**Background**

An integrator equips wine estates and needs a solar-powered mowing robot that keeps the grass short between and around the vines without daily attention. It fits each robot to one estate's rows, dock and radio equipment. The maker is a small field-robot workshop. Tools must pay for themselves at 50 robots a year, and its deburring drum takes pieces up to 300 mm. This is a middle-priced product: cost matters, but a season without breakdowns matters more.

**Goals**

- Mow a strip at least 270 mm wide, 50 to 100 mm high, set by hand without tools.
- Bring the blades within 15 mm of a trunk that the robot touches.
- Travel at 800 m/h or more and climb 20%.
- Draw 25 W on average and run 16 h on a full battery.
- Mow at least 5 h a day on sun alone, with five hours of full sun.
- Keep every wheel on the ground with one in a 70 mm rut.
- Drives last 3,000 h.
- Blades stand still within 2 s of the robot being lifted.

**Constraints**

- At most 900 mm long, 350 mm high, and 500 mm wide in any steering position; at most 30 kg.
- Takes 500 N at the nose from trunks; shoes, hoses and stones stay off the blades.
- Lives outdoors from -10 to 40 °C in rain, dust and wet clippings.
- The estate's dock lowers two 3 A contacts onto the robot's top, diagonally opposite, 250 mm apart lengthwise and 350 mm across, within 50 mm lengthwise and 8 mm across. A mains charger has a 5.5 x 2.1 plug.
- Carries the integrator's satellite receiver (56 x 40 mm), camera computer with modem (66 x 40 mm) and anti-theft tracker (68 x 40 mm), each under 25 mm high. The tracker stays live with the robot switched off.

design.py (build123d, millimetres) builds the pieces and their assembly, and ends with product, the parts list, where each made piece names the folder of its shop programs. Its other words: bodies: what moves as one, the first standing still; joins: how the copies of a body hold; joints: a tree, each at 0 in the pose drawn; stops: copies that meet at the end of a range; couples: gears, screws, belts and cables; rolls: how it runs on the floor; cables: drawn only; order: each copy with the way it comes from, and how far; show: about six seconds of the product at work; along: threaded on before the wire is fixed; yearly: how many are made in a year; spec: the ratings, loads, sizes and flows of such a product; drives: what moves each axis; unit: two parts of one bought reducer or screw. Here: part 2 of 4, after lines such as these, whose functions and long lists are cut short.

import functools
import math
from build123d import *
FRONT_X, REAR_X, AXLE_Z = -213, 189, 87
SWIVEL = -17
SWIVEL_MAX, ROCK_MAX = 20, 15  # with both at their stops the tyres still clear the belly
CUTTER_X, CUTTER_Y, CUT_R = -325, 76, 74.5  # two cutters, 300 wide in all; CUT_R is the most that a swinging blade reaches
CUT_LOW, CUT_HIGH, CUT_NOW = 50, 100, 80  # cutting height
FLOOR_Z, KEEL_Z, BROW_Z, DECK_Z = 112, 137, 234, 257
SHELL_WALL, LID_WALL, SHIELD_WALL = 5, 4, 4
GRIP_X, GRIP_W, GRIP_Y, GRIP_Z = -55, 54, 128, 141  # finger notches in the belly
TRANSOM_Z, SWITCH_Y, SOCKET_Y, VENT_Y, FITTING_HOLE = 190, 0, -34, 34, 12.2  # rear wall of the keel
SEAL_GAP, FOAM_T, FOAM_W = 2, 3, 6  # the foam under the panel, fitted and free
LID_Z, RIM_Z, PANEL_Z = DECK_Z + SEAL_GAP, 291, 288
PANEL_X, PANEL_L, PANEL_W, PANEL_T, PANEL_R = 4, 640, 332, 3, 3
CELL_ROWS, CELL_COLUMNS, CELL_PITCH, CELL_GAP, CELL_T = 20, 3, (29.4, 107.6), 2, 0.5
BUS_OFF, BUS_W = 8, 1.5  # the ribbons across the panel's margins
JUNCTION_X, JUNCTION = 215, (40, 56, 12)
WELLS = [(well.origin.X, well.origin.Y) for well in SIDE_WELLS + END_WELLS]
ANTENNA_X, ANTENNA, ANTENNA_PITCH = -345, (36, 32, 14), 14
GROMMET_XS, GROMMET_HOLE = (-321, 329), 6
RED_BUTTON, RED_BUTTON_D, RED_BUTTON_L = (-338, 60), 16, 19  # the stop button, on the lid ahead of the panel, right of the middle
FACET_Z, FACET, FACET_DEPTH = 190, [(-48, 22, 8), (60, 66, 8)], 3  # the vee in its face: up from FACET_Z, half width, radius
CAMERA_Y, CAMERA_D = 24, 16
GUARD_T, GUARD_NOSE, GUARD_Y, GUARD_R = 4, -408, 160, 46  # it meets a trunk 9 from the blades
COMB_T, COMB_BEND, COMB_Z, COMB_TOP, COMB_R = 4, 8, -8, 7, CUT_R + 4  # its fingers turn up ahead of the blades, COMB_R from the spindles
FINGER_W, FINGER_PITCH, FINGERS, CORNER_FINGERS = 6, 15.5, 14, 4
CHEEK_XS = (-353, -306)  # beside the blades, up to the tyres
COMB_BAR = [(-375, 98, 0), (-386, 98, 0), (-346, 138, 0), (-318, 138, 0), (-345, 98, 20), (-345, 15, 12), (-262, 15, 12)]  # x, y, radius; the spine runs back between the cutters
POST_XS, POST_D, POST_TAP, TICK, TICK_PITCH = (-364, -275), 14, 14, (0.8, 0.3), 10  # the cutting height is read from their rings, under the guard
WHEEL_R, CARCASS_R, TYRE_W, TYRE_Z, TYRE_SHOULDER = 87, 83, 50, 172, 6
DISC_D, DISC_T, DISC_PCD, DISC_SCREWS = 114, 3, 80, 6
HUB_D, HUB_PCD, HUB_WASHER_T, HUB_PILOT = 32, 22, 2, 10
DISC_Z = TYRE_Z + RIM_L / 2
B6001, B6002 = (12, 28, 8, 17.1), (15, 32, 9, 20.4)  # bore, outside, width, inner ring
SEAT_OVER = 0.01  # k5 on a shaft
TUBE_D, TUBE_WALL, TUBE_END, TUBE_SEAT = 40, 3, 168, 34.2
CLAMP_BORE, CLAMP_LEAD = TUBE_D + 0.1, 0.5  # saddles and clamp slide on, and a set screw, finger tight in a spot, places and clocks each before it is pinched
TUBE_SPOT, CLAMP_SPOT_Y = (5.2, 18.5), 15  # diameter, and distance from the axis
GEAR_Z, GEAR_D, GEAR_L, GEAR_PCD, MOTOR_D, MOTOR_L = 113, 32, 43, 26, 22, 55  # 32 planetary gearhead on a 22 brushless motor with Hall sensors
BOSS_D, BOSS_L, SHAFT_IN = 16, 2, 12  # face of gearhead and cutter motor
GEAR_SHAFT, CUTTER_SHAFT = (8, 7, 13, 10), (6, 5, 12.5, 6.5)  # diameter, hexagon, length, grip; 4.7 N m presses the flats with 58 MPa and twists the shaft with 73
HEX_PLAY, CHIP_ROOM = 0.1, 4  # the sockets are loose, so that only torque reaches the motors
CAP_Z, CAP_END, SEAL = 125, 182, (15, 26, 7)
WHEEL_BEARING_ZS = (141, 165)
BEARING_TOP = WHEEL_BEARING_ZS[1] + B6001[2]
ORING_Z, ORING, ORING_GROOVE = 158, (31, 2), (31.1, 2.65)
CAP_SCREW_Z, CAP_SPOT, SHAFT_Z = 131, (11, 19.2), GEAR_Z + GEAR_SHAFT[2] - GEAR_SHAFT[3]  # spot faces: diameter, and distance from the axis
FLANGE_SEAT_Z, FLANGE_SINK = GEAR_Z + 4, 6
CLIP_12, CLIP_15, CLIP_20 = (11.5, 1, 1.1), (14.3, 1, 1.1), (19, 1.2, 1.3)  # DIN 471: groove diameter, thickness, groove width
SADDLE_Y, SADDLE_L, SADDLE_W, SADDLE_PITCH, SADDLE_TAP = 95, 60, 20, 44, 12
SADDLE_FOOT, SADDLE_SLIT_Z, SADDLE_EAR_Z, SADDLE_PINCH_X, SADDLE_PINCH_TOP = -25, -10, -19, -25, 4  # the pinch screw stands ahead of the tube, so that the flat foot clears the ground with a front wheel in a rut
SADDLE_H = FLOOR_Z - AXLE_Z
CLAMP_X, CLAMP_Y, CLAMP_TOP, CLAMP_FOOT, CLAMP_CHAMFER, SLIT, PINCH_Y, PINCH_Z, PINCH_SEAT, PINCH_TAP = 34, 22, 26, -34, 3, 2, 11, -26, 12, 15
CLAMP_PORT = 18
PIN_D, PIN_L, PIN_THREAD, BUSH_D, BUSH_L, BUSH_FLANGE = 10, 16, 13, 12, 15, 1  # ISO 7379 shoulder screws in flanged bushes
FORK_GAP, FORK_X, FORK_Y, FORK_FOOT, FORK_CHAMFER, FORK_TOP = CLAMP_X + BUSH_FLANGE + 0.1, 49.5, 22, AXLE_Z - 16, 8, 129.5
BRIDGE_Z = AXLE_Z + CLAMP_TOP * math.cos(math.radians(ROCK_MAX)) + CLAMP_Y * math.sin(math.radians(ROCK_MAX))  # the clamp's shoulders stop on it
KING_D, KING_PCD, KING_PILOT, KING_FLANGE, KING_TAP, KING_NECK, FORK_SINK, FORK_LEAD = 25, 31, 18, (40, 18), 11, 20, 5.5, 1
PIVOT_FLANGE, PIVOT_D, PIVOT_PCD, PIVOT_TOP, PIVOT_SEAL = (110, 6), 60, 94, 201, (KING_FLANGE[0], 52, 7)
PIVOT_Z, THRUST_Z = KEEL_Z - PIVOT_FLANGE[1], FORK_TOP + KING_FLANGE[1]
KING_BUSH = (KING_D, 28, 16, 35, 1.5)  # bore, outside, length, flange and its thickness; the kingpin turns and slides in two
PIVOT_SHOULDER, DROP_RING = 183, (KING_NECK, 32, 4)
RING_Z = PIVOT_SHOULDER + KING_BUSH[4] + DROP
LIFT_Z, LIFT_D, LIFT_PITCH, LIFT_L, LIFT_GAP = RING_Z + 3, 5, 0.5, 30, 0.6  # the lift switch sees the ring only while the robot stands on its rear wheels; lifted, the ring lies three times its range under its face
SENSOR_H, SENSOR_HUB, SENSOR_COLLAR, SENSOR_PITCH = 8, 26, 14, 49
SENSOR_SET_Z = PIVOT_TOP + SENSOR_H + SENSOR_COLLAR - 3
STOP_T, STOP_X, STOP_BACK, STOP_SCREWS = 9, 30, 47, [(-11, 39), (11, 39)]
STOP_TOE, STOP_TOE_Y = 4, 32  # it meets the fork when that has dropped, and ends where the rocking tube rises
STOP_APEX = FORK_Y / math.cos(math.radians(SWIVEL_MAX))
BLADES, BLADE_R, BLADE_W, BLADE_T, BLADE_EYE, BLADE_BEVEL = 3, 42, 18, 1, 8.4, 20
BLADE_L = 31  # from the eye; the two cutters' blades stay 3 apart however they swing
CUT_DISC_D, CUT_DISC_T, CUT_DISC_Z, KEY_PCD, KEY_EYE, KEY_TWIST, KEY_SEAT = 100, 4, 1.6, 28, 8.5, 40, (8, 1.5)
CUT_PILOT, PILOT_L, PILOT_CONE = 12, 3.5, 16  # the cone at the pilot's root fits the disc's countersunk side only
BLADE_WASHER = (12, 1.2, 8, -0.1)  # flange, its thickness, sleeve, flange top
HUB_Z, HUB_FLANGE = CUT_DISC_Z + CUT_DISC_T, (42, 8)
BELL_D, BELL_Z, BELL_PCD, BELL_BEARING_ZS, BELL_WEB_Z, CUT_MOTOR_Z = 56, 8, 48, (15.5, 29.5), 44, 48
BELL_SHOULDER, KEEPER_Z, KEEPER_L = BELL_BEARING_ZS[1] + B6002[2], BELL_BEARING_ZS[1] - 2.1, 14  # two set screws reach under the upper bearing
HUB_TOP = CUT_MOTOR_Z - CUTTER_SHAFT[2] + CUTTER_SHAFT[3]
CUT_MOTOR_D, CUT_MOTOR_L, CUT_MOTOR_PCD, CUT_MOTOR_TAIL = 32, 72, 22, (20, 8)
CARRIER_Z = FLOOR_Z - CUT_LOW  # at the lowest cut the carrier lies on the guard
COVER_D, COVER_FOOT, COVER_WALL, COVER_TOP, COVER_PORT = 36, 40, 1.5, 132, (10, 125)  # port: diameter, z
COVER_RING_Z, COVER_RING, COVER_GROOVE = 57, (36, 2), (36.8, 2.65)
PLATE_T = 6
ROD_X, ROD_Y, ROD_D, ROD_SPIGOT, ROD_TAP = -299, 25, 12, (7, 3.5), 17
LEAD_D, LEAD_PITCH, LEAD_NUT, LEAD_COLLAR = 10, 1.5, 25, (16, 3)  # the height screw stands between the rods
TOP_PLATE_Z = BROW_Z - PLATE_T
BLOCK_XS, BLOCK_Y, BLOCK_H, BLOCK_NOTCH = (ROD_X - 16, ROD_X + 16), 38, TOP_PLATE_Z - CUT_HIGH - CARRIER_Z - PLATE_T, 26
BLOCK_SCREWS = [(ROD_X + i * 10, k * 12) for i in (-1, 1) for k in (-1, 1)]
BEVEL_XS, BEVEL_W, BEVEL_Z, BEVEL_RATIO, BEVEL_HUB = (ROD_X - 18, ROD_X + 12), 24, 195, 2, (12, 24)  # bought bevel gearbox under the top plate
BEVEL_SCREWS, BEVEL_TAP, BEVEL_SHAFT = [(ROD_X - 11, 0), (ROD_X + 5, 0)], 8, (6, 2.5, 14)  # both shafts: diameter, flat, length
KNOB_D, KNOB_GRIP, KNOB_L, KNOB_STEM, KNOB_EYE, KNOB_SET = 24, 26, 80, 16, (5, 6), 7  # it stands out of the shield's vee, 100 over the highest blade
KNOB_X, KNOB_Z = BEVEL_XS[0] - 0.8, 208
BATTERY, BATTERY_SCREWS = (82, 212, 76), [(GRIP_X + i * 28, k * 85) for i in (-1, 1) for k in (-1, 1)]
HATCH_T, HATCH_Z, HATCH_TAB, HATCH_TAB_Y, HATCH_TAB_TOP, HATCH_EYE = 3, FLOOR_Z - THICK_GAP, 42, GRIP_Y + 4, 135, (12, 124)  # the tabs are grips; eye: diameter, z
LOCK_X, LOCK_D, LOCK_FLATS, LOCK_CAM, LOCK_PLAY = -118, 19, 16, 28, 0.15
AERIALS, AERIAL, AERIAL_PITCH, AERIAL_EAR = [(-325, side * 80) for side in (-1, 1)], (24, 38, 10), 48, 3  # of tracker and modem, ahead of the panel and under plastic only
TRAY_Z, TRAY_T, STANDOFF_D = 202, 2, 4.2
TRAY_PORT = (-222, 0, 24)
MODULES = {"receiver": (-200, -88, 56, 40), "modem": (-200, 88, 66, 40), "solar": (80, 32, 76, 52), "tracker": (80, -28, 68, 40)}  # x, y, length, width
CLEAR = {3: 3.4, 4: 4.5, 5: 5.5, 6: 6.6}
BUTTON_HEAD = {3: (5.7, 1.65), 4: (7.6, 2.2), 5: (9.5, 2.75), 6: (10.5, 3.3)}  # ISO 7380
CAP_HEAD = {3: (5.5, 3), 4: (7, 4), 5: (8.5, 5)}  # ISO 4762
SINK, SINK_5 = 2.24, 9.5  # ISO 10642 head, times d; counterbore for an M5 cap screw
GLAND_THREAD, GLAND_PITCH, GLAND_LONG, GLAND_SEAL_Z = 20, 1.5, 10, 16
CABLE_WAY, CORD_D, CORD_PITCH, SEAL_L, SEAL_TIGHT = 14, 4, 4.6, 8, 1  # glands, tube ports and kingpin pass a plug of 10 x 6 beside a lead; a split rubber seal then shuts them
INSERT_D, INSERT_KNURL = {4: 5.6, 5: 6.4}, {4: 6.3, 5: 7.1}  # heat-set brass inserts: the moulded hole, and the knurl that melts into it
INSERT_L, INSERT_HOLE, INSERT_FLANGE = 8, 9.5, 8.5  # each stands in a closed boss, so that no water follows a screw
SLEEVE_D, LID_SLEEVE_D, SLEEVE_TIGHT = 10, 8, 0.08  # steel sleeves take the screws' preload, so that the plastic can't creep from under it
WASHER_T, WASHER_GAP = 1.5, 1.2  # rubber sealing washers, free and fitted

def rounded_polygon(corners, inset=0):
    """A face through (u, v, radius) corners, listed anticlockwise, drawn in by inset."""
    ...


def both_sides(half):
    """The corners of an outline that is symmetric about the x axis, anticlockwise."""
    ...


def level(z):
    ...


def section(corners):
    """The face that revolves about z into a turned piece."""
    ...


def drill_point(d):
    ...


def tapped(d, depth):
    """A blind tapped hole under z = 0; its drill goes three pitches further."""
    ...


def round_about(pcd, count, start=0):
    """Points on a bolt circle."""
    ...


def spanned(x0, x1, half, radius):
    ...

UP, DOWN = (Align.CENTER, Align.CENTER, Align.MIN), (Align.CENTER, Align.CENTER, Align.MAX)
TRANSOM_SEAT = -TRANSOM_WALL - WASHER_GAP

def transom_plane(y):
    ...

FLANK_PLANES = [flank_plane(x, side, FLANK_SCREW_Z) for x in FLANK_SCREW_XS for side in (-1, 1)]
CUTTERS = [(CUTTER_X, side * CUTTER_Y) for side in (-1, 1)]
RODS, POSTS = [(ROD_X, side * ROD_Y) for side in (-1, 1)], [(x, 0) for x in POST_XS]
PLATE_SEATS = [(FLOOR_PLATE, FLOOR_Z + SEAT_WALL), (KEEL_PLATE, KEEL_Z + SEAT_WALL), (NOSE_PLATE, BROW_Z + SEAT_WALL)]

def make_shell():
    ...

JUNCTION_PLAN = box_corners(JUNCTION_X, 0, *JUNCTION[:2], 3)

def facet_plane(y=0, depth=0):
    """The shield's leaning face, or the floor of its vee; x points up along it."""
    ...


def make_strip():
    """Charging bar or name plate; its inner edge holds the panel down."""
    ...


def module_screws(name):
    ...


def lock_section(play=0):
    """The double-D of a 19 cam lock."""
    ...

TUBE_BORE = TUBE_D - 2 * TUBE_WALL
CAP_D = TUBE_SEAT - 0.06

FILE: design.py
END_CAP = [(B6001[1], CAP_Z, 0.5), (CAP_D, CAP_Z, 0.8), (CAP_D, ORING_Z - ORING_GROOVE[1] / 2), (ORING_GROOVE[0], ORING_Z - ORING_GROOVE[1] / 2), (ORING_GROOVE[0], ORING_Z + ORING_GROOVE[1] / 2),
           (CAP_D, ORING_Z + ORING_GROOVE[1] / 2), (CAP_D, TUBE_END), (TUBE_D, TUBE_END, 0.3), (TUBE_D, CAP_END, 1), (SEAL[1], CAP_END, 0.7), (SEAL[1], CAP_END - SEAL[2]),
           (23, CAP_END - SEAL[2]), (23, BEARING_TOP), (B6001[1], BEARING_TOP)]


def make_end_cap():
    with BuildPart() as cap:
        revolve(section(END_CAP))
        with Locations(Plane.YZ), Locations((0, CAP_SCREW_Z)):
            Hole(CLEAR[5] / 2)
    return cap.part


MOTOR_FLANGE = [(BOSS_D + 0.05, GEAR_Z, 0.3), (TUBE_BORE - 0.2, GEAR_Z, 0.3), (TUBE_BORE - 0.2, CAP_Z - 0.2, 0.3), (B6001[1] - 0.05, CAP_Z - 0.2), (B6001[1] - 0.05, WHEEL_BEARING_ZS[0], 0.5),
                (23, WHEEL_BEARING_ZS[0]), (23, WHEEL_BEARING_ZS[0] - 4), (BOSS_D + 0.05, WHEEL_BEARING_ZS[0] - 4)]


def make_motor_flange():
    """Carries the gearhead, and shuts the bearings into the end cap."""
    with BuildPart() as flange:
        revolve(section(MOTOR_FLANGE))
        with Locations(level(WHEEL_BEARING_ZS[0])), PolarLocations(GEAR_PCD / 2, 4, 45):
            CounterBoreHole(CLEAR[3] / 2, FLANGE_SINK / 2, WHEEL_BEARING_ZS[0] - FLANGE_SEAT_Z, depth=WHEEL_BEARING_ZS[0] - GEAR_Z)
        with Locations(Plane.YZ), Locations((0, CAP_SCREW_Z)):
            Cylinder(2.5, TUBE_D, mode=Mode.SUBTRACT)
    return flange.part


SPACER_L, SPACER_HUB = WHEEL_BEARING_ZS[1] - WHEEL_BEARING_ZS[0] - B6001[2], 16
BEARING_SPACER = [(B6001[0] + 0.2, 0), (SPACER_HUB, 0), (SPACER_HUB, 3), (B6001[1] - 0.6, 3, 0.3), (B6001[1] - 0.6, SPACER_L - 3, 0.3), (SPACER_HUB, SPACER_L - 3), (SPACER_HUB, SPACER_L), (B6001[0] + 0.2, SPACER_L)]


def make_bearing_spacer():
    """Between the inner rings, so that pressing the shaft in loads no ball; its collar centres it in the cap until then."""
    with BuildPart() as spacer:
        revolve(section(BEARING_SPACER))
    return spacer.part


def socket_sizes(shaft):
    """For a motor's hexagon: across the flats, the depth broached, the drill and its depth, and the mouth's lead-in."""
    flats, deep = shaft[1] + HEX_PLAY, shaft[3] + 0.5
    return flats, deep, flats + 0.1, deep + CHIP_ROOM, 0.6


def hex_socket(flats, top, depth):
    return Solid.extrude(level(top) * Face(Wire.make_polygon(round_about(flats / math.cos(math.pi / 6), 6))), (0, 0, -depth))


SHAFT_SEAT, SHAFT_END, SHAFT_SOCKET = B6001[0] + SEAT_OVER, DISC_Z + DISC_T + HUB_WASHER_T, socket_sizes(GEAR_SHAFT)
WHEEL_SHAFT = [(SHAFT_SOCKET[2], SHAFT_Z, SHAFT_SOCKET[4]), (B6001[0] - 0.1, SHAFT_Z, 0.6), (B6001[0] - 0.1, WHEEL_BEARING_ZS[0] - CLIP_12[2]), (CLIP_12[0], WHEEL_BEARING_ZS[0] - CLIP_12[2]), (CLIP_12[0], WHEEL_BEARING_ZS[0]),
               (SHAFT_SEAT, WHEEL_BEARING_ZS[0]), (SHAFT_SEAT, BEARING_TOP), (SEAL[0], BEARING_TOP, 0.5), (SEAL[0], CAP_END + 1), (HUB_D, CAP_END + 1, 0.3), (HUB_D, DISC_Z, 0.3),
               (HUB_PILOT, DISC_Z), (HUB_PILOT, SHAFT_END, 0.7), (0, SHAFT_END), (0, SHAFT_Z + SHAFT_SOCKET[3] + drill_point(SHAFT_SOCKET[2])), (SHAFT_SOCKET[2], SHAFT_Z + SHAFT_SOCKET[3])]


def make_wheel_shaft():
    with BuildPart() as shaft:
        revolve(section(WHEEL_SHAFT))
        with Locations(level(DISC_Z)), PolarLocations(HUB_PCD / 2, 4):
            Hole(2, DISC_Z - CAP_END)
        add(hex_socket(SHAFT_SOCKET[0], SHAFT_Z + SHAFT_SOCKET[1], SHAFT_SOCKET[1]), mode=Mode.SUBTRACT)
    return shaft.part


def tube_bore(half):
    """The bore of a clamp, along y, with a lead-in at both ends."""
    mouth = CLAMP_BORE + 2 * CLAMP_LEAD
    corners = [(0, half), (mouth, half), (CLAMP_BORE, half - CLAMP_LEAD)]
    return Rot(90, 0, 0) * Solid.revolve(section(corners + [(d, -z) for d, z in corners[::-1]]), 360, Axis.Z)


SADDLE_SIDE = [(-SADDLE_L / 2, SADDLE_EAR_Z, 0.5), (-19, SADDLE_EAR_Z, 2), (-13, SADDLE_FOOT, 3), (9, SADDLE_FOOT, 6), (SADDLE_L / 2, -4, 6), (SADDLE_L / 2, SADDLE_H, 1), (-SADDLE_L / 2, SADDLE_H, 1)]


def make_saddle():
    """Slit clamp that hangs the front tube, whose axis is y, under the floor."""
    with BuildPart() as saddle:
        with BuildSketch(Plane.XZ):
            add(rounded_polygon(SADDLE_SIDE))
            with Locations((0, SADDLE_SLIT_Z)):
                Rectangle(SADDLE_L, SLIT, align=(Align.MAX, Align.CENTER), mode=Mode.SUBTRACT)
        extrude(amount=SADDLE_W / 2, both=True)
        add(tube_bore(SADDLE_W / 2), mode=Mode.SUBTRACT)
        with Locations(Plane.YZ):
            Cylinder(2.5, SADDLE_L, align=UP, mode=Mode.SUBTRACT)
        with Locations(level(SADDLE_H)), GridLocations(SADDLE_PITCH, 0, 2, 1):
            add(tapped(5, SADDLE_TAP), mode=Mode.SUBTRACT)
        with Locations((SADDLE_PINCH_X, 0, SADDLE_SLIT_Z)):
            Cylinder(2.5, SADDLE_PINCH_TOP - SADDLE_SLIT_Z, align=UP, mode=Mode.SUBTRACT)
            Cylinder(CLEAR[5] / 2, SADDLE_L, align=DOWN, mode=Mode.SUBTRACT)
    return saddle.part


# ---- Rear pivot
CLAMP_SIDE = [(-CLAMP_X + CLAMP_CHAMFER, CLAMP_FOOT, 3), (CLAMP_X - CLAMP_CHAMFER, CLAMP_FOOT, 3), (CLAMP_X, CLAMP_FOOT + CLAMP_CHAMFER, 3), (CLAMP_X, CLAMP_TOP, 2), (-CLAMP_X, CLAMP_TOP, 2), (-CLAMP_X, CLAMP_FOOT + CLAMP_CHAMFER, 3)]


def make_axle_clamp():
    """Slit clamp round the middle of the rear tube, whose axis is y; it rocks about x."""
    with BuildPart() as clamp:
        with BuildSketch(Plane.XZ):
            add(rounded_polygon(CLAMP_SIDE))
            Rectangle(SLIT, -2 * CLAMP_FOOT, align=(Align.CENTER, Align.MAX), mode=Mode.SUBTRACT)
        extrude(amount=CLAMP_Y, both=True)
        add(tube_bore(CLAMP_Y), mode=Mode.SUBTRACT)
        Cylinder(CLAMP_PORT / 2, 2 * CLAMP_TOP, align=UP, mode=Mode.SUBTRACT)
        with Locations(Plane.YZ):
            Cylinder(4, 3 * CLAMP_X, mode=Mode.SUBTRACT)
            with Locations((CLAMP_SPOT_Y, 0)):
                Cylinder(2.5, CLAMP_X, align=UP, mode=Mode.SUBTRACT)
            with Locations((-PINCH_Y, PINCH_Z), (PINCH_Y, PINCH_Z)):
                add(tapped(5, PINCH_TAP), mode=Mode.SUBTRACT)
                Cylinder(CLEAR[5] / 2, CLAMP_X, align=UP, mode=Mode.SUBTRACT)
        with Locations(Plane.YZ.offset(CLAMP_X)), Locations((-PINCH_Y, PINCH_Z), (PINCH_Y, PINCH_Z)):
            Cylinder(SINK_5 / 2, CLAMP_X - PINCH_SEAT, align=DOWN, mode=Mode.SUBTRACT)
    return clamp.part


def make_fork():
    with BuildPart() as fork:
        with Locations((0, 0, FORK_FOOT)):
            Box(2 * FORK_X, 2 * FORK_Y, FORK_TOP - FORK_FOOT, align=UP)
        chamfer(fork.edges().filter_by(Axis.X).group_by(Axis.Z)[0], FORK_CHAMFER)
        with Locations((0, 0, BRIDGE_Z)):
            Box(2 * FORK_GAP, 3 * FORK_Y, FORK_TOP, align=DOWN, mode=Mode.SUBTRACT)
        with Locations(Plane((0, 0, BRIDGE_Z), z_dir=(0, 0, -1))):
            CounterSinkHole(KING_PILOT / 2, KING_PILOT / 2 + FORK_LEAD, FORK_TOP - BRIDGE_Z, 90)
        with Locations(Plane((0, 0, BRIDGE_Z), z_dir=(0, 0, -1))), PolarLocations(KING_PCD / 2, 4, 45):
            CounterBoreHole(CLEAR[5] / 2, SINK_5 / 2, FORK_SINK, depth=FORK_TOP - BRIDGE_Z)
        with Locations(Plane.YZ), Locations((0, AXLE_Z)):
            Hole(BUSH_D / 2)
    return fork.part


KING_TOP, KING_CLIP_Z = PIVOT_TOP + SENSOR_H + SENSOR_COLLAR + 1, RING_Z + DROP_RING[2]
KINGPIN = [(CABLE_WAY, FORK_TOP - 4, 1), (KING_PILOT - 0.05, FORK_TOP - 4, 0.5), (KING_PILOT - 0.05, FORK_TOP), (KING_FLANGE[0], FORK_TOP, 0.3), (KING_FLANGE[0], THRUST_Z, 1),
           (KING_D - 0.04, THRUST_Z), (KING_D - 0.04, RING_Z, 0.6), (KING_NECK - 0.05, RING_Z), (KING_NECK - 0.05, KING_CLIP_Z), (CLIP_20[0], KING_CLIP_Z), (CLIP_20[0], KING_CLIP_Z + CLIP_20[2]),
           (KING_NECK - 0.05, KING_CLIP_Z + CLIP_20[2]), (KING_NECK - 0.05, KING_TOP, 0.5), (CABLE_WAY, KING_TOP, 1)]


def make_kingpin():
    """The seal runs on its flange, whose holes are blind."""
    with BuildPart() as pin:
        revolve(section(KINGPIN))
        with Locations(Plane((0, 0, FORK_TOP), z_dir=(0, 0, -1))), PolarLocations(KING_PCD / 2, 4, 45):
            add(tapped(5, KING_TAP), mode=Mode.SUBTRACT)
    return pin.part


PIVOT_ROOM, PIVOT_FOOT, SENSOR_TAP = 38, THRUST_Z + KING_BUSH[4], 9
PIVOT_HOUSING = [(PIVOT_SEAL[1], PIVOT_Z, 0.8), (PIVOT_FLANGE[0], PIVOT_Z, 0.5), (PIVOT_FLANGE[0], KEEL_Z, 0.5), (PIVOT_D, KEEL_Z), (PIVOT_D, PIVOT_TOP, 0.8), (PIVOT_ROOM, PIVOT_TOP, 0.3), (PIVOT_ROOM, PIVOT_SHOULDER),
                 (KING_BUSH[1], PIVOT_SHOULDER, 0.5), (KING_BUSH[1], PIVOT_FOOT, 0.5), (KING_FLANGE[0] + 4, PIVOT_FOOT), (KING_FLANGE[0] + 4, PIVOT_Z + PIVOT_SEAL[2]), (PIVOT_SEAL[1], PIVOT_Z + PIVOT_SEAL[2])]


def make_pivot_housing():
    with BuildPart() as housing:
        revolve(section(PIVOT_HOUSING))
        with Locations(level(KEEL_Z)), Locations(round_about(PIVOT_PCD, 6) + STOP_SCREWS):
            Hole(2.5, PIVOT_FLANGE[1])
        with Locations(level(PIVOT_TOP)), PolarLocations(SENSOR_PITCH / 2, 2):
            add(tapped(3, SENSOR_TAP), mode=Mode.SUBTRACT)
        with Locations(Plane.XZ), Locations((0, LIFT_Z)):
            Cylinder(LIFT_D / 2, PIVOT_D, align=UP, mode=Mode.SUBTRACT)
    return housing.part


STOP_RELIEFS = round_about(PIVOT_PCD, 6)[1:3]


def make_swivel_stop():
    """A wedge whose flanks meet the side of the fork; two holes clear the tips of the pivot's screws."""
    wing = STOP_APEX + STOP_X * math.tan(math.radians(SWIVEL_MAX))
    with BuildPart() as stop:
        extrude(level(-STOP_TOE) * rounded_polygon([(0, STOP_APEX, 20), (STOP_X, wing, 2), (STOP_X, STOP_BACK, 4), (-STOP_X, STOP_BACK, 4), (-STOP_X, wing, 2)]), amount=STOP_TOE + STOP_T)
        with Locations((0, STOP_TOE_Y)):
            Box(2 * STOP_X, STOP_BACK, STOP_TOE, align=(Align.CENTER, Align.MIN, Align.MAX), mode=Mode.SUBTRACT)
        with Locations(Plane((0, 0, 0), x_dir=(-1, 0, 0), z_dir=(0, 0, -1))), Locations(STOP_SCREWS):
            CounterSinkHole(CLEAR[5] / 2, SINK * 5 / 2, STOP_T, 90)
        with Locations(STOP_RELIEFS):
            Hole(CLEAR[6] / 2)
    return stop.part


# ---- Cutting block
def make_carrier():
    front, rear = POST_XS[0] - POST_D / 2 - 2, POST_XS[1] + POST_D / 2 + 2
    with BuildPart() as carrier:
        with BuildSketch():
            with Locations((CUTTER_X, 0)):
                SlotCenterToCenter(2 * CUTTER_Y, BELL_D + 2, rotation=90)
            add(rounded_polygon(both_sides([(front, POST_D, 8), (CUTTER_X, BLOCK_Y, 0), (BLOCK_XS[1], BLOCK_Y, 5), (rear, POST_D, 8)])))
            fillet([v for v in vertices() if abs(abs(v.X - CUTTER_X) - BELL_D / 2 - 1) < 0.01 and abs(v.Y) < BLOCK_Y + 1], 6)
        extrude(amount=PLATE_T)
        with Locations(CUTTERS):
            Hole(COVER_D / 2 + 0.25)
            with PolarLocations(BELL_PCD / 2, 4, 45):
                Hole(CLEAR[4] / 2)
        for points, d in ((RODS, ROD_D + 1), (POSTS, CLEAR[6]), ([(ROD_X, 0)], LEAD_COLLAR[0] + 1)):
            with Locations(points):
                Hole(d / 2)
        with Locations(Plane((0, 0, 0), x_dir=(1, 0, 0), z_dir=(0, 0, -1))), Locations(BLOCK_SCREWS):
            CounterSinkHole(CLEAR[5] / 2, SINK * 5 / 2, PLATE_T, 90)
    return carrier.part


def finger_rows():
    """For each bend of the comb: its place (x looks outward from the bend's start), the fingers' width, and where they stand along it."""
    spaced = lambda count: [(k - (count - 1) / 2) * FINGER_PITCH for k in range(count)]
    start = lambda y, turn: Pos(CUTTER_X, y) * Rot(0, 0, turn) * Pos(COMB_R - COMB_BEND, 0)
    return [(start(0, 180), FINGER_W, spaced(FINGERS)), *[(start(side * CUTTER_Y, side * 135), FINGER_W, spaced(CORNER_FINGERS)) for side in (-1, 1)],
            *[(start(side * CUTTER_Y, side * 90), CHEEK_XS[1] - CHEEK_XS[0], [side * (CUTTER_X - sum(CHEEK_XS) / 2)]) for side in (-1, 1)]]


def comb_flat(reach=0):
    """The comb from above, its fingers running on so far past the start of their bends."""
    roots = [CUTTER_X - COMB_R + COMB_BEND - COMB_BAR[0][0] - 1, *[-12] * 4]
    with BuildSketch(mode=Mode.PRIVATE) as sketch:
        add(rounded_polygon(both_sides(COMB_BAR)))
        for (place, width, row), root in zip(finger_rows(), roots):
            with Locations([place * Pos(root, y) for y in row]):
                Rectangle(reach - root, width, align=(Align.MIN, Align.CENTER))
        with Locations(POSTS):
            Circle(CLEAR[6] / 2, mode=Mode.SUBTRACT)
    return sketch.sketch.face()


def make_comb():
    """Lets grass through to the blades, and keeps shoes, hoses and stones off them; z = 0 is its upper face."""
    t, r, rise = COMB_T, COMB_BEND, COMB_TOP - COMB_Z
    tip = Plane.XZ * rounded_polygon([(-1, -t, 0), (r + t, -t, r + t), (r + t, rise, 0), (r, rise, 0), (r, 0, r), (-1, 0, 0)])
    with BuildPart() as comb:
        extrude(comb_flat(), amount=t, dir=(0, 0, -1))
        for place, width, row in finger_rows():
            extrude([place * Pos(0, y) * tip for y in row], amount=width / 2, both=True)
    return comb.part


COMB_POST = [(0, COMB_Z), (POST_D, COMB_Z, 0.5), (POST_D, CARRIER_Z, 0.5), (0, CARRIER_Z)]
TICK_ZS = [FLOOR_Z - GUARD_T - height - TICK[0] for height in range(CUT_LOW, CUT_HIGH + 1, TICK_PITCH)]


def make_comb_post():
    with BuildPart() as post:
        revolve(section(COMB_POST))
        with Locations([(0, 0, z) for z in TICK_ZS]):
            add(make_ring(POST_D - 2 * TICK[1], POST_D + 1, 0, TICK[0]), mode=Mode.SUBTRACT)
        with Locations(level(CARRIER_Z), Plane((0, 0, COMB_Z), z_dir=(0, 0, -1))):
            add(tapped(6, POST_TAP), mode=Mode.SUBTRACT)
    return post.part


BLOCK_TAP, ROD_BORE = 17, ROD_D + 0.2


def make_slide_block():
    """Runs on both rods and is the nut of the height screw; its notch passes the gearbox."""
    with BuildPart() as block:
        extrude(rounded_polygon(spanned(*BLOCK_XS, BLOCK_Y, 5)), amount=BLOCK_H)
        with Locations(RODS):
            Hole(ROD_BORE / 2)
        with Locations((ROD_X, 0, LEAD_NUT)):
            Hole(LEAD_D / 2)
            Box(2 * BLOCK_Y, BLOCK_NOTCH, BLOCK_H, align=UP, mode=Mode.SUBTRACT)
        with Locations(Plane((0, 0, 0), x_dir=(1, 0, 0), z_dir=(0, 0, -1))), Locations(BLOCK_SCREWS):
            add(tapped(5, BLOCK_TAP), mode=Mode.SUBTRACT)
    return block.part


ROD_L = TOP_PLATE_Z - FLOOR_Z
ROD_END = [(0, -ROD_SPIGOT[1]), (ROD_SPIGOT[0] - 0.05, -ROD_SPIGOT[1], 0.3), (ROD_SPIGOT[0] - 0.05, 0), (ROD_D, 0, 0.6)]
GUIDE_ROD = ROD_END + [(c[0], ROD_L - c[1], *c[2:]) for c in ROD_END[::-1]]


def make_guide_rod():
    """Its spigots stand in reamed holes of guard and top plate."""
    with BuildPart() as rod:
        revolve(section(GUIDE_ROD))
        with Locations(level(ROD_L + ROD_SPIGOT[1]), Plane((0, 0, -ROD_SPIGOT[1]), z_dir=(0, 0, -1))):
            add(tapped(5, ROD_TAP), mode=Mode.SUBTRACT)
    return rod.part


LEAD_FOOT, LEAD_RELIEF, LEAD_THREAD = FLOOR_Z - GUARD_T, (7.7, 4), (FLOOR_Z + LEAD_COLLAR[1] + 4, BEVEL_Z - 0.3)
LEAD_TOP, LEAD_TIP = BEVEL_Z + BEVEL_SHAFT[2], BEVEL_SHAFT[0] - 0.05
HEIGHT_SCREW = [(0, LEAD_FOOT), (LEAD_D - 0.06, LEAD_FOOT, 0.5), (LEAD_D - 0.06, FLOOR_Z), (LEAD_COLLAR[0], FLOOR_Z, 0.3), (LEAD_COLLAR[0], FLOOR_Z + LEAD_COLLAR[1], 0.3), (LEAD_RELIEF[0], FLOOR_Z + LEAD_COLLAR[1]),
                (LEAD_RELIEF[0], LEAD_THREAD[0]), (LEAD_D, LEAD_THREAD[0]), (LEAD_D, LEAD_THREAD[1], 1), (LEAD_TIP, LEAD_THREAD[1]), (LEAD_TIP, LEAD_TOP, 0.5), (0, LEAD_TOP)]


def make_height_screw():
    """Its collar stands on the guard, and its flatted tip in the gearbox, which holds it down."""
    with BuildPart() as screw:
        revolve(section(HEIGHT_SCREW))
        with Locations((BEVEL_SHAFT[1], 0, LEAD_TOP)):
            Box(LEAD_D, LEAD_D, BEVEL_SHAFT[2], align=(Align.MIN, Align.CENTER, Align.MAX), mode=Mode.SUBTRACT)
    return screw.part


KNOB_BORE = BEVEL_SHAFT[2] + 2
HEIGHT_KNOB = [(0, KNOB_BORE + drill_point(BEVEL_SHAFT[0])), (BEVEL_SHAFT[0], KNOB_BORE), (BEVEL_SHAFT[0], 0, 0.3), (KNOB_STEM, 0, 0.5), (KNOB_STEM, KNOB_L - KNOB_GRIP), (KNOB_D, KNOB_L - KNOB_GRIP, 1), (KNOB_D, KNOB_L, 1),
               (KNOB_EYE[0], KNOB_L, 0.3), (KNOB_EYE[0], KNOB_L - KNOB_EYE[1]), (0, KNOB_L - KNOB_EYE[1] - drill_point(KNOB_EYE[0]))]

def make_height_knob():
    """z runs forward from the gearbox; the shield draws off over it."""
    with BuildPart() as knob:
        revolve(section(HEIGHT_KNOB))
        with Locations(Plane.YZ), Locations((0, KNOB_SET)):
            Cylinder(2, KNOB_STEM, align=UP, mode=Mode.SUBTRACT)
    return knob.part


BELL_SKIRT, BELL_SEAT, BELL_TAP = HUB_Z + HUB_FLANGE[1] + 1, B6002[1] + 0.03, 10
BELL = [(HUB_FLANGE[0] + 1, BELL_Z, 0.5), (BELL_D, BELL_Z, 1), (BELL_D, CARRIER_Z, 0.3), (COVER_FOOT, CARRIER_Z, 0.8), (COVER_FOOT, CUT_MOTOR_Z), (BOSS_D + 0.05, CUT_MOTOR_Z, 0.3), (BOSS_D + 0.05, BELL_WEB_Z),
        (29, BELL_WEB_Z), (29, BELL_SHOULDER), (BELL_SEAT, BELL_SHOULDER), (BELL_SEAT, BELL_SKIRT, 0.5), (HUB_FLANGE[0] + 1, BELL_SKIRT)]


def make_bell():
    """Carries the cutter motor and the hub's two bearings; its skirt makes a labyrinth with the hub."""
    with BuildPart() as bell:
        revolve(section(BELL))
        with Locations(level(CUT_MOTOR_Z)), PolarLocations(CUT_MOTOR_PCD / 2, 4, 45):
            Hole(CLEAR[3] / 2, CUT_MOTOR_Z - BELL_WEB_Z)
        with Locations(level(CARRIER_Z)), PolarLocations(BELL_PCD / 2, 4, 45):
            add(tapped(4, BELL_TAP), mode=Mode.SUBTRACT)
        with Locations(Plane.YZ), Locations((0, KEEPER_Z)):
            Hole(2)
    return bell.part


COVER_BORE, COVER_GROOVE_ZS = COVER_D - 2 * COVER_WALL, (COVER_RING_Z - COVER_GROOVE[1] / 2, COVER_RING_Z + COVER_GROOVE[1] / 2)
MOTOR_COVER = [(COVER_BORE, CUT_MOTOR_Z + 0.1, 0.3), (COVER_FOOT - 0.08, CUT_MOTOR_Z + 0.1, 0.5), (COVER_FOOT - 0.08, COVER_GROOVE_ZS[0]), (COVER_GROOVE[0], COVER_GROOVE_ZS[0]), (COVER_GROOVE[0], COVER_GROOVE_ZS[1]),
               (COVER_FOOT - 0.08, COVER_GROOVE_ZS[1]), (COVER_FOOT - 0.08, CARRIER_Z, 0.3), (COVER_D, CARRIER_Z), (COVER_D, COVER_TOP, 0.8), (0, COVER_TOP), (0, COVER_TOP - COVER_WALL), (COVER_BORE, COVER_TOP - COVER_WALL)]


def make_motor_cover():
    """Keeps wet clippings off the cutter motor; its foot is sealed in the bell and shut in by the carrier."""
    with BuildPart() as cover:
        revolve(section(MOTOR_COVER))
        with Locations(Plane.YZ), Locations((0, COVER_PORT[1])):
            Cylinder(COVER_PORT[0] / 2, COVER_D, align=UP, mode=Mode.SUBTRACT)
    return cover.part


HUB_SEAT, HUB_SOCKET, PILOT_ROOT = B6002[0] + SEAT_OVER, socket_sizes(CUTTER_SHAFT), (PILOT_CONE - CUT_PILOT) / 2 - 0.2
CUTTER_HUB = [(0, HUB_Z - PILOT_L), (CUT_PILOT - 0.05, HUB_Z - PILOT_L, 0.5), (CUT_PILOT - 0.05, HUB_Z, PILOT_ROOT), (HUB_FLANGE[0], HUB_Z, 0.3), (HUB_FLANGE[0], HUB_Z + HUB_FLANGE[1], 0.3), (19, HUB_Z + HUB_FLANGE[1]),
              (19, BELL_BEARING_ZS[0], 0.3), (HUB_SEAT, BELL_BEARING_ZS[0]), (HUB_SEAT, BELL_SHOULDER), (CLIP_15[0], BELL_SHOULDER), (CLIP_15[0], BELL_SHOULDER + CLIP_15[2]), (B6002[0] - 0.1, BELL_SHOULDER + CLIP_15[2]),
              (B6002[0] - 0.1, HUB_TOP, 0.6), (HUB_SOCKET[2], HUB_TOP, HUB_SOCKET[4]), (HUB_SOCKET[2], HUB_TOP - HUB_SOCKET[3]), (0, HUB_TOP - HUB_SOCKET[3] - drill_point(HUB_SOCKET[2]))]


def make_cutter_hub():
    with BuildPart() as hub:
        revolve(section(CUTTER_HUB))
        with Locations(level(HUB_Z + HUB_FLANGE[1])), PolarLocations(KEY_PCD / 2, BLADES, 60):
            Hole(2, HUB_FLANGE[1])
        add(hex_socket(HUB_SOCKET[0], HUB_TOP, HUB_SOCKET[1]), mode=Mode.SUBTRACT)
    return hub.part


HUB_SPACER = [(d, z) for ds, z in (((B6002[0] + 0.2, 20), BELL_BEARING_ZS[0] + B6002[2]), ((20, B6002[0] + 0.2), BELL_BEARING_ZS[1])) for d in ds]


def make_hub_spacer():
    with BuildPart() as spacer:
        revolve(section(HUB_SPACER))
    return spacer.part


def make_blade_disc():
    """It hangs on three screws whose heads lie in seats; only when they are loosened and it is pushed up can it be twisted to the keyholes' eyes."""
    with BuildPart() as disc:
        with BuildSketch():
            Circle(CUT_DISC_D / 2)
            with PolarLocations(0, BLADES, 60):
                SlotArc(Edge.make_circle(KEY_PCD / 2, start_angle=0, end_angle=KEY_TWIST), CLEAR[4], mode=Mode.SUBTRACT)
            with PolarLocations(KEY_PCD / 2, BLADES, 60 + KEY_TWIST):
                Circle(KEY_EYE / 2, mode=Mode.SUBTRACT)
            with PolarLocations(BLADE_R, BLADES):
                Circle(2, mode=Mode.SUBTRACT)
        extrude(amount=CUT_DISC_T)
        with Locations(level(CUT_DISC_T)):
            CounterSinkHole(CUT_PILOT / 2, PILOT_CONE / 2, CUT_DISC_T, 90)
        with PolarLocations(KEY_PCD / 2, BLADES, 60):
            Cylinder(KEY_SEAT[0] / 2, KEY_SEAT[1], align=UP, mode=Mode.SUBTRACT)
    return disc.part


BLADE_LAND = 0.1


def make_blade():
    """Swings about z; both long edges are ground, so that it cuts either way."""
    run = (BLADE_T - BLADE_LAND) / math.tan(math.radians(BLADE_BEVEL))
    with BuildPart() as blade:
        extrude(rounded_polygon([(-8, -BLADE_W / 2, 2), (BLADE_L, -BLADE_W / 2, 0), (BLADE_L, BLADE_W / 2, 0), (-8, BLADE_W / 2, 2)]), amount=BLADE_T)
        Hole(BLADE_EYE / 2)
        with BuildSketch(Plane.YZ):
            Polygon((-BLADE_W / 2, 0), (BLADE_W / 2, 0), (BLADE_W / 2, BLADE_LAND), (BLADE_W / 2 - run, BLADE_T), (run - BLADE_W / 2, BLADE_T), (-BLADE_W / 2, BLADE_LAND), align=None)
        extrude(amount=CUT_R, both=True, mode=Mode.INTERSECT)
    return blade.part


BLADE_WASHER_Z = BLADE_WASHER[3] - BLADE_WASHER[1]
BLADE_BUSH = [(4.2, BLADE_WASHER_Z), (BLADE_WASHER[0], BLADE_WASHER_Z), (BLADE_WASHER[0], BLADE_WASHER[3]), (BLADE_WASHER[2], BLADE_WASHER[3]), (BLADE_WASHER[2], CUT_DISC_Z), (4.2, CUT_DISC_Z)]


def make_blade_washer():
    """Its shoulder is taller than the blade, which stays free when the screw is tight."""
    with BuildPart() as washer:
        revolve(section(BLADE_BUSH))
    return washer.part


# ---- Standard parts
@functools.cache
def make_button_screw(d, length):
    across, high = BUTTON_HEAD[d]
    with BuildPart() as screw:
        with BuildSketch(Plane.XZ):
            with BuildLine():
                Polyline((0.4 * d, high), (0, high), (0, -length), (0.38 * d, -length), (d / 2, 0.12 * d - length), (d / 2, 0), (across / 2, 0), (across / 2, 0.15 * high))
                RadiusArc((across / 2, 0.15 * high), (0.4 * d, high), -across * 0.6)
            make_face()
        revolve()
        add(hex_socket(d / 2 + 0.5, high, 0.6 * high), mode=Mode.SUBTRACT)
    return screw.part


@functools.cache
def make_cap_screw(d, length):
    across, high = CAP_HEAD[d]
    with BuildPart() as screw:
        revolve(section([(0, -length), (d, -length, 0.12 * d), (d, 0), (across, 0), (across, high, 0.08 * d), (0, high)]))
        add(hex_socket(max(d - 1, 2.5), high, 0.55 * high), mode=Mode.SUBTRACT)
    return screw.part


@functools.cache
def make_countersunk_screw(d, length):
    with BuildPart() as screw:
        revolve(section([(0, -length), (d, -length, 0.1 * d), (d, -(SINK - 1) * d / 2), (SINK * d, 0), (0, 0)]))
        add(hex_socket(d / 2 + 0.5, 0, 0.44 * d), mode=Mode.SUBTRACT)
    return screw.part


@functools.cache
def make_set_screw(d, length):
    with BuildPart() as screw:
        revolve(section([(0, -length), (d, -length, 0.12 * d), (d, 0), (0, 0)]))
        add(hex_socket(d / 2, 0, 0.4 * length), mode=Mode.SUBTRACT)
    return screw.part


def make_shoulder_screw():
    """ISO 7379, 10 x 16 with an M8 thread; z = 0 is the shoulder."""
    with BuildPart() as screw:
        revolve(section([(0, -PIN_THREAD), (8, -PIN_THREAD, 0.8), (8, 0), (PIN_D - 0.03, 0), (PIN_D - 0.03, PIN_L), (16, PIN_L), (16, PIN_L + 7, 0.6), (0, PIN_L + 7)]))
        add(hex_socket(5, PIN_L + 7, 4), mode=Mode.SUBTRACT)
    return screw.part


@functools.cache
def make_ring(bore, outside, z0, z1):
    """Standoffs, washers, bushes and the like."""
    with BuildPart() as ring:
        revolve(section([(bore, z0), (outside, z0), (outside, z1), (bore, z1)]))
    return ring.part


def make_sleeve(outside, length):
    """Compression limiter for an M5 screw, pressed in under z = 0."""
    with BuildPart() as sleeve:
        revolve(section([(CLEAR[5], -length), (outside + SLEEVE_TIGHT, -length, 0.3), (outside + SLEEVE_TIGHT, 0, 0.3), (CLEAR[5], 0)]))
    return sleeve.part


def make_insert(d, flange=0):
    """Melted in under z = 0; drawn at the root of its knurl."""
    outside = INSERT_D[d]
    head = [(outside, 0), (INSERT_FLANGE, 0), (INSERT_FLANGE, flange)] if flange else [(outside, 0)]
    with BuildPart() as insert:
        revolve(section([(d, -INSERT_L), (outside, -INSERT_L, 0.4), *head, (d, flange)]))
    return insert.part


@functools.cache
def make_nut(d, flats, high):
    with BuildPart() as nut:
        with BuildSketch():
            RegularPolygon(flats / 2, 6, major_radius=False)
        extrude(amount=high)
        revolve(section([(d, 0), (flats * 1.16, 0, 0.07 * flats), (flats * 1.16, high, 0.07 * flats), (d, high)]), mode=Mode.INTERSECT)
    return nut.part


@functools.cache
def make_inner_ring(bearing):
    bore, _, width, ring = bearing
    with BuildPart() as part:
        revolve(section([(bore, 0, 0.3), (ring, 0), (ring, width), (bore, width, 0.3)]))
    return part.part


@functools.cache
def make_outer_ring(bearing):
    _, outside, width, ring = bearing
    with BuildPart() as part:
        revolve(section([(ring + 0.6, 0), (outside, 0, 0.3), (outside, width, 0.3), (ring + 0.6, width)]))
    return part.part


@functools.cache
def make_circlip(clip, width):
    """DIN 471 (width outward from the groove) or DIN 472 (negative: inward), standing on z = 0."""
    groove, thick, _ = clip
    way, lug = math.copysign(1, width), 0.8 * abs(width)
    with BuildPart() as part:
        with BuildSketch():
            Circle(max(groove / 2, groove / 2 + width))
            with PolarLocations(groove / 2 + way * (lug + 0.3), 2, -180 * (lug + 0.8) / (math.pi * groove / 2), 720 * (lug + 0.8) / (math.pi * groove / 2)):
                eyes = Circle(lug, mode=Mode.PRIVATE)
            Circle(min(groove / 2, groove / 2 + width), mode=Mode.SUBTRACT)
            add(eyes)
            Rectangle(groove, 1, align=(Align.MIN, Align.CENTER), mode=Mode.SUBTRACT)
        extrude(amount=thick)
    return part.part


def make_shaft_seal(bore, outside, width):
    with BuildPart() as seal:
        revolve(section([(outside, 0, 0.4), (outside, width), (bore + 1, width), (bore + 1, 3.5), (bore - 0.4, 2), (bore + 1.5, 1), (bore + 4, 1), (bore + 4, width - 2), (outside - 3, width - 2), (outside - 3, 0)]))
    return seal.part


def make_o_ring(bore, cord):
    with BuildPart() as ring:
        Torus((bore + cord) / 2, cord / 2)
    return ring.part


def make_bush(bore, outside, length, flange, thick):
    """Flanged polymer bush, standing on its flange."""
    with BuildPart() as bush:
        revolve(section([(bore + 0.04, 0), (flange, 0), (flange, thick), (outside + 0.04, thick), (outside + 0.04, length, 0.4), (bore + 0.04, length)]))
    return bush.part


@functools.cache
def make_pillar(length):
    """Hexagon spacer M4, male below and female on top."""
    with BuildPart() as pillar:
        with BuildSketch():
            RegularPolygon(3.5, 6, major_radius=False)
        extrude(amount=length)
        Cylinder(2, PLATE_T - 1, align=DOWN)
        with Locations((0, 0, length)):
            Hole(2, 10)
    return pillar.part


def make_gland():
    with BuildPart() as gland:
        revolve(section([(CABLE_WAY, -GLAND_LONG), (GLAND_THREAD, -GLAND_LONG), (GLAND_THREAD, 0), (19, 0), (19, 6), (25, 6), (25, 20), (19, 26), (CABLE_WAY, 26)]))
        add(make_nut(CABLE_WAY + 2, 24, 4))
    return gland.part


@functools.cache
def make_cable_seal():
    """Rubber plug for two leads, which lie on the y axis; it stands on z = 0."""
    with BuildPart() as seal:
        revolve(section([(0, 0), (CABLE_WAY + SEAL_TIGHT, 0, 0.5), (CABLE_WAY + SEAL_TIGHT, SEAL_L, 0.5), (0, SEAL_L)]))
        with GridLocations(0, CORD_PITCH, 1, 2):
            Hole(CORD_D / 2)
    return seal.part


def make_grommet(bore):
    neck = GROMMET_HOLE + 0.4
    with BuildPart() as grommet:
        revolve(section([(bore, 1.5), (9, 1.5, 0.8), (9, 0), (neck, 0), (neck, -LID_WALL), (7.5, -LID_WALL), (GROMMET_HOLE - 1, -LID_WALL - 2), (bore, -LID_WALL - 2)]))
    return grommet.part


def make_tray_grommet():
    hole = TRAY_PORT[2]
    with BuildPart() as grommet:
        revolve(section([(hole - 4, -2, 0.5), (hole + 1.5, -2, 1), (hole + 1.5, 0), (hole, 0), (hole, TRAY_T), (hole + 5, TRAY_T), (hole + 5, TRAY_T + 2, 1), (hole - 4, TRAY_T + 2, 0.5)]))
    return grommet.part


# ---- Bought units
def motor_face(shaft):
    return [(BOSS_D, 0), (BOSS_D, BOSS_L, 0.3), (shaft[0] + 0.05, BOSS_L), (shaft[0] + 0.05, -SHAFT_IN), (0, -SHAFT_IN)]


def make_gearmotor():
    """Its face is z = 0, and the shaft looks along +z."""
    with BuildPart() as motor:
        revolve(section([(0, -GEAR_L - MOTOR_L), (MOTOR_D, -GEAR_L - MOTOR_L, 1), (MOTOR_D, -GEAR_L), (GEAR_D, -GEAR_L, 1), (GEAR_D, 0, 0.3), *motor_face(GEAR_SHAFT)]))
        with PolarLocations(GEAR_PCD / 2, 4, 45):
            Hole(1.5, 6)
    return motor.part


def make_cutter_motor():
    with BuildPart() as motor:
        revolve(section([(0, -CUT_MOTOR_L), (CUT_MOTOR_D, -CUT_MOTOR_L, 1), (CUT_MOTOR_D, 0, 0.3), *motor_face(CUTTER_SHAFT)]))
        with Locations((0, 0, -CUT_MOTOR_L)):
            Cylinder(CUT_MOTOR_TAIL[0] / 2, CUT_MOTOR_TAIL[1], align=DOWN)  # Hall sensors and terminals
        with PolarLocations(CUT_MOTOR_PCD / 2, 4, 45):
            Hole(1.5, 6)
    return motor.part


def make_motor_shaft(d, flats, length, grip):
    """Ordered with a hexagon end."""
    with BuildPart() as shaft:
        add(hex_socket(flats, length, grip + 0.5))
        with Locations((0, 0, 0.1 - SHAFT_IN)):
            Cylinder(d / 2, SHAFT_IN - 0.1 + length - grip - 0.5, align=UP)
        revolve(section([(0, -SHAFT_IN), (d - 0.02, -SHAFT_IN), (d - 0.02, length, 0.6), (0, length)]), mode=Mode.INTERSECT)
    return shaft.part


def flatted(play, start, length):
    """A length of the bevel gearbox's shaft section along z, its flat toward +x."""
    with BuildPart(mode=Mode.PRIVATE) as shaft:
        with BuildSketch(level(start)):
            Circle(BEVEL_SHAFT[0] / 2 + play)
            split(bisect_by=Plane.YZ.offset(BEVEL_SHAFT[1] + play), keep=Keep.BOTTOM)
        extrude(amount=length)
    return shaft.part


def make_gearbox():
    """The height screw's axis is z, and the knob's shaft comes out toward -x."""
    with BuildPart() as case:
        extrude(level(BEVEL_Z) * rounded_polygon(spanned(*[x - ROD_X for x in BEVEL_XS], BEVEL_W / 2, 2)), amount=TOP_PLATE_Z - BEVEL_Z)
        with Locations(level(BEVEL_Z)):
            Cylinder(BEVEL_HUB[0] / 2 + 0.03, BEVEL_HUB[1] + 0.1, align=UP, mode=Mode.SUBTRACT)
        with Locations(Plane.YZ), Locations((0, KNOB_Z)):
            Cylinder(BEVEL_SHAFT[0] / 2 + 0.03, BEVEL_W, align=DOWN, mode=Mode.SUBTRACT)
        with Locations([(x - ROD_X, y, TOP_PLATE_Z) for x, y in BEVEL_SCREWS]):
            Hole(2, BEVEL_TAP)
    return case.part


def make_gearbox_output():
    with BuildPart() as hub:
        with Locations(level(BEVEL_Z)):
            Cylinder(BEVEL_HUB[0] / 2, BEVEL_HUB[1], align=UP)
        add(flatted(0.02, BEVEL_Z, BEVEL_SHAFT[2] + 0.2), mode=Mode.SUBTRACT)
    return hub.part


def make_gearbox_input():
    """z = 0 is the knob's foot."""
    with BuildPart() as shaft:
        Cylinder(BEVEL_SHAFT[0] / 2 - 0.01, ROD_X - KNOB_X - BEVEL_HUB[0] / 2 - 0.2, align=DOWN)
        add(flatted(-0.01, 0, BEVEL_SHAFT[2]))
    return shaft.part


def make_lift_switch():
    """Its sensing face is z = 0."""
    with BuildPart() as switch:
        revolve(section([(0, 0), (LIFT_D, 0, 0.3), (LIFT_D, LIFT_L, 0.3), (0, LIFT_L)]))
    return switch.part


def make_aerial():
    with BuildPart() as aerial:
        with BuildSketch():
            RectangleRounded(*AERIAL[:2], 4)
        extrude(amount=AERIAL[2])
        with BuildSketch():
            SlotOverall(AERIAL_PITCH + 8, 8, rotation=90)
            with GridLocations(0, AERIAL_PITCH, 1, 2):
                Circle(CLEAR[3] / 2, mode=Mode.SUBTRACT)
        extrude(amount=AERIAL_EAR)
    return aerial.part


def make_solar_cells():
    """Sixty cells in three strings, joined by their ribbons; z = 0 is the panel's face."""
    ribbons = CELL_ROWS * CELL_PITCH[0] + 2 * BUS_OFF
    with BuildPart() as cells:
        with BuildSketch():
            with GridLocations(*CELL_PITCH, CELL_ROWS, CELL_COLUMNS):
                Rectangle(CELL_PITCH[0] - CELL_GAP, CELL_PITCH[1] - CELL_GAP)
            with GridLocations(ribbons, 0, 2, 1):
                Rectangle(BUS_W, (CELL_COLUMNS - 0.2) * CELL_PITCH[1])
        extrude(amount=-CELL_T)
        with BuildSketch(level(-CELL_T)):
            with GridLocations(0, CELL_PITCH[1], 1, CELL_COLUMNS):
                Rectangle(ribbons, BUS_W)
        extrude(amount=-CELL_T)
    return cells.part


def make_solar_laminate():
    with BuildPart() as panel:
        with Locations((PANEL_X, 0)):
            Box(PANEL_L, PANEL_W, PANEL_T, align=DOWN)
        fillet(panel.edges().filter_by(Axis.Z), PANEL_R)
        extrude(level(-PANEL_T) * rounded_polygon(JUNCTION_PLAN), amount=-JUNCTION[2])
        with BuildSketch(), GridLocations(*CELL_PITCH, CELL_ROWS, CELL_COLUMNS):
            Rectangle(CELL_PITCH[0] - CELL_GAP, CELL_PITCH[1] - CELL_GAP)
        extrude(amount=-CELL_T, mode=Mode.SUBTRACT)
        add(make_solar_cells(), mode=Mode.SUBTRACT)
    return panel.part


def make_antenna():
    with BuildPart() as antenna:
        with BuildSketch():
            RectangleRounded(*ANTENNA[:2], 6)
        extrude(amount=ANTENNA[2], taper=5)
        fillet(antenna.faces().sort_by(Axis.Z)[-1].edges(), 3)
        with GridLocations(0, ANTENNA_PITCH, 1, 2):
            Cylinder(1.5, 6, align=UP, mode=Mode.SUBTRACT)
    return antenna.part


def make_camera():
    """A sealed bullet camera; its bezel lies on z = 0."""
    with BuildPart() as camera:
        revolve(section([(0, -24), (CAMERA_D, -24, 1), (CAMERA_D, 0), (22, 0), (22, 4, 1.5), (12, 4), (10, 2.5), (0, 3.2)]))
    return camera.part


def make_red_button():
    """A latching mushroom button; its bezel lies on z = 0."""
    with BuildPart() as button:
        revolve(section([(0, -RED_BUTTON_L), (RED_BUTTON_D, -RED_BUTTON_L, 1), (RED_BUTTON_D, 0), (24, 0), (24, 2.5, 0.5), (18, 2.5), (18, 6), (30, 6, 1), (30, 15, 3), (0, 15)]))
    return button.part


def make_battery():
    with BuildPart() as battery:
        Box(*BATTERY, align=UP)
        fillet(battery.edges().filter_by(Axis.Z), 6)
        fillet(battery.faces().sort_by(Axis.Z)[-1].edges(), 3)
        with Locations([(x - GRIP_X, y, 0) for x, y in BATTERY_SCREWS]):
            Cylinder(2, 7, align=UP, mode=Mode.SUBTRACT)
        with Locations((0, -BATTERY[1] / 2 + 14, BATTERY[2])):
            Box(18, 10, 6, align=UP)  # keyed socket
    return battery.part


LOCK_Z = HATCH_Z - HATCH_T - WASHER_GAP
LOCK_HIGH = FLOOR_Z + SHELL_WALL + 1 - LOCK_Z  # the cam passes 1 over the floor


def make_lock_body():
    """Its head lies under z = 0."""
    with BuildPart() as body:
        extrude(lock_section(), amount=LOCK_HIGH - 0.2)
        revolve(section([(0, -3), (23, -3, 1.5), (23, 0), (0, 0)]))
        Hole(6.05)
    return body.part


def make_lock_barrel():
    with BuildPart() as barrel:
        with Locations((0, 0, -3)):
            Cylinder(6, LOCK_HIGH + 3, align=UP)
            Box(1.5, 7, 5, align=UP, mode=Mode.SUBTRACT)
        with Locations((0, 0, LOCK_HIGH)):
            Box(7, 7, 1.8, align=UP)
        with Locations((0, 0, LOCK_HIGH + 2)):
            Hole(2, 7.5)
    return barrel.part


def make_lock_cam():
    """As it lies when locked, over the shell's floor."""
    with BuildPart() as cam:
        with BuildSketch():
            with Locations((0, LOCK_CAM / 2 - 4)):
                SlotOverall(LOCK_CAM + 8, 16, rotation=90)
            Rectangle(7.1, 7.1, mode=Mode.SUBTRACT)
        extrude(amount=2)
    return cam.part


SWITCH_THROW = 14


def make_switch_body():
    """Sealed toggle switch; z = 0 is the outer face of the wall."""
    with BuildPart() as body:
        with Locations((0, 0, TRANSOM_SEAT)):
            Box(18, 29, 20, align=DOWN)
            Cylinder(6, 8 - TRANSOM_SEAT, align=UP)
        with Locations((0, 0, 3)):
            Sphere(3.05, mode=Mode.SUBTRACT)
            Cylinder(3.05, 8, align=UP, mode=Mode.SUBTRACT)
    return body.part


def make_switch_lever():
    with BuildPart() as lever:
        Sphere(3)
        Cone(1.3, 2.4, 14, align=UP)
        fillet(lever.faces().sort_by(Axis.Z)[-1].edges(), 1.8)
    return lever.part


def make_charge_socket():
    with BuildPart() as socket:
        revolve(section([(0, -18), (12, -18, 0.8), (12, 0), (17, 0), (17, 4, 1), (5.7, 4), (5.7, -6), (2.1, -6), (2.1, 2), (0, 2)]))
    return socket.part


def make_vent():
    with BuildPart() as vent:
        revolve(section([(6, -15), (12, -15, 0.8), (12, 0), (17, 0), (17, 6, 2), (0, 6), (0, 3), (6, 3)]))
    return vent.part


def make_angle_sensor():
    with BuildPart() as sensor:
        with BuildSketch():
            Circle(20)
            SlotOverall(PIVOT_D, 10)
            Circle(SENSOR_HUB / 2 + 0.1, mode=Mode.SUBTRACT)
            with PolarLocations(SENSOR_PITCH / 2, 2):
                Circle(CLEAR[3] / 2, mode=Mode.SUBTRACT)
        extrude(amount=SENSOR_H)
    return sensor.part


def make_sensor_rotor():
    """Its collar is clamped to the kingpin by a set screw along x."""
    with BuildPart() as rotor:
        add(make_ring(KING_NECK + 0.05, SENSOR_HUB, PIVOT_TOP, PIVOT_TOP + SENSOR_H + SENSOR_COLLAR))
        with Locations(Plane.YZ), Locations((0, SENSOR_SET_Z)):
            Cylinder(1.5, SENSOR_HUB, align=UP, mode=Mode.SUBTRACT)
    return rotor.part


def make_module(name, high, lid):
    """An electronic unit on the tray: its base with two tapped holes, and the can or cover on it."""
    x, y, length, width = MODULES[name]
    with BuildPart() as module:
        with BuildSketch():
            RectangleRounded(length, width, 3)
        extrude(amount=high)
        with Locations((0, 0, high)):
            Box(*lid, align=UP)
        with Locations([(px - x, py - y, 0) for px, py in module_screws(name)]):
            Cylinder(1.5, 6, align=UP, mode=Mode.SUBTRACT)
    return module.part


# ---- Places
SIDES, FLIP = (-1, 1), Rot(180, 0, 0)
FRONT = Pos(FRONT_X, 0, AXLE_Z)
KING = Pos(REAR_X, 0, 0) * Rot(0, 0, SWIVEL)
REAR = KING * Pos(0, 0, AXLE_Z)
PIVOT = Pos(REAR_X, 0, 0)
SADDLES = [FRONT * Pos(0, side * SADDLE_Y, 0) for side in SIDES]
WHEEL_NAMES = ["front left wheel", "front right wheel", "rear left wheel", "rear right wheel"]
DRIVES = [axle * Rot(0, 0, turn) * Rot(90, 0, 0) for axle in (FRONT, REAR) for turn in (0, 180)]  # z outward, y up
WHEELS = [drive * Rot(0, 0, 90) for drive in DRIVES]
TYRES = [axle * Pos(0, side * TYRE_Z, 0) * Rot(90, 0, 0) for axle in (FRONT, REAR) for side in SIDES]
CARRIAGE = Pos(0, 0, CUT_NOW)
CUTTER_NAMES = ["left cutter", "right cutter"]
SPINDLES = [CARRIAGE * Pos(x, y) for x, y in CUTTERS]
CUT_MOTORS = [spindle * Pos(0, 0, CUT_MOTOR_Z) * FLIP for spindle in SPINDLES]
BLADE_PLACES = [spindle * Rot(0, 0, 360 * k / BLADES) * Pos(BLADE_R, 0) for spindle in SPINDLES for k in range(BLADES)]
PINS = [REAR * Rot(0, 90 * side, 0) * Pos(0, 0, CLAMP_X) for side in SIDES]
CAMERAS = [facet_plane(side * CAMERA_Y, FACET_DEPTH).location for side in SIDES]
FLANKS = [plane.location for plane in FLANK_PLANES]
LEAD, KNOB = Pos(ROD_X, 0), Pos(KNOB_X, 0, KNOB_Z) * Rot(0, -90, 0) * Rot(0, 0, 180)
SWITCH, SOCKET, VENT = (transom_plane(y).location for y in (SWITCH_Y, SOCKET_Y, VENT_Y))
LOCK = Pos(LOCK_X, 0, LOCK_Z)
RED = Pos(*RED_BUTTON, RIM_Z)
GUARD_Z, (FLOOR_PLATE_Z, KEEL_PLATE_Z, NOSE_PLATE_Z) = FLOOR_Z - GUARD_T, [z for _, z in PLATE_SEATS]
TRAY_TOP, ACROSS = TRAY_Z + TRAY_T, Rot(0, 0, 90)
MODULE_HIGH = {"receiver": (8, (22, 17, 3)), "modem": (16, (46, 30, 5)), "solar": (18, (56, 40, 4)), "tracker": (17, (58, 32, 2))}


def over(points, z, turn=Location()):
    return [Pos(x, y, z) * turn for x, y in points]


def radial(z, r, turn=0):
    """On a radius at that height, looking outward; turn 0 is along x."""
    return Pos(0, 0, z) * Rot(0, 0, turn) * Rot(0, 90, 0) * Pos(0, 0, r)


def placed(piece, places):
    return [place * piece for place in places]


def each(frames, places):
    return [frame * place for frame in frames for place in places]


def module(name):
    return Pos(*MODULES[name][:2], TRAY_TOP) * make_module(name, *MODULE_HIGH[name])


LIFT_SWITCH = PIVOT * radial(LIFT_Z, DROP_RING[1] / 2 + LIFT_GAP, -90)

if __name__ == "__main__":
    strip = make_strip()
    lift = lambda z: [Pos(0, 0, z)]
    assembly = Compound(children=[
        Pos() * make_shell(),  # Shell-1
        *placed(make_insert(5, SEAL_GAP), over(WELLS, DECK_Z)),  # Lid insert
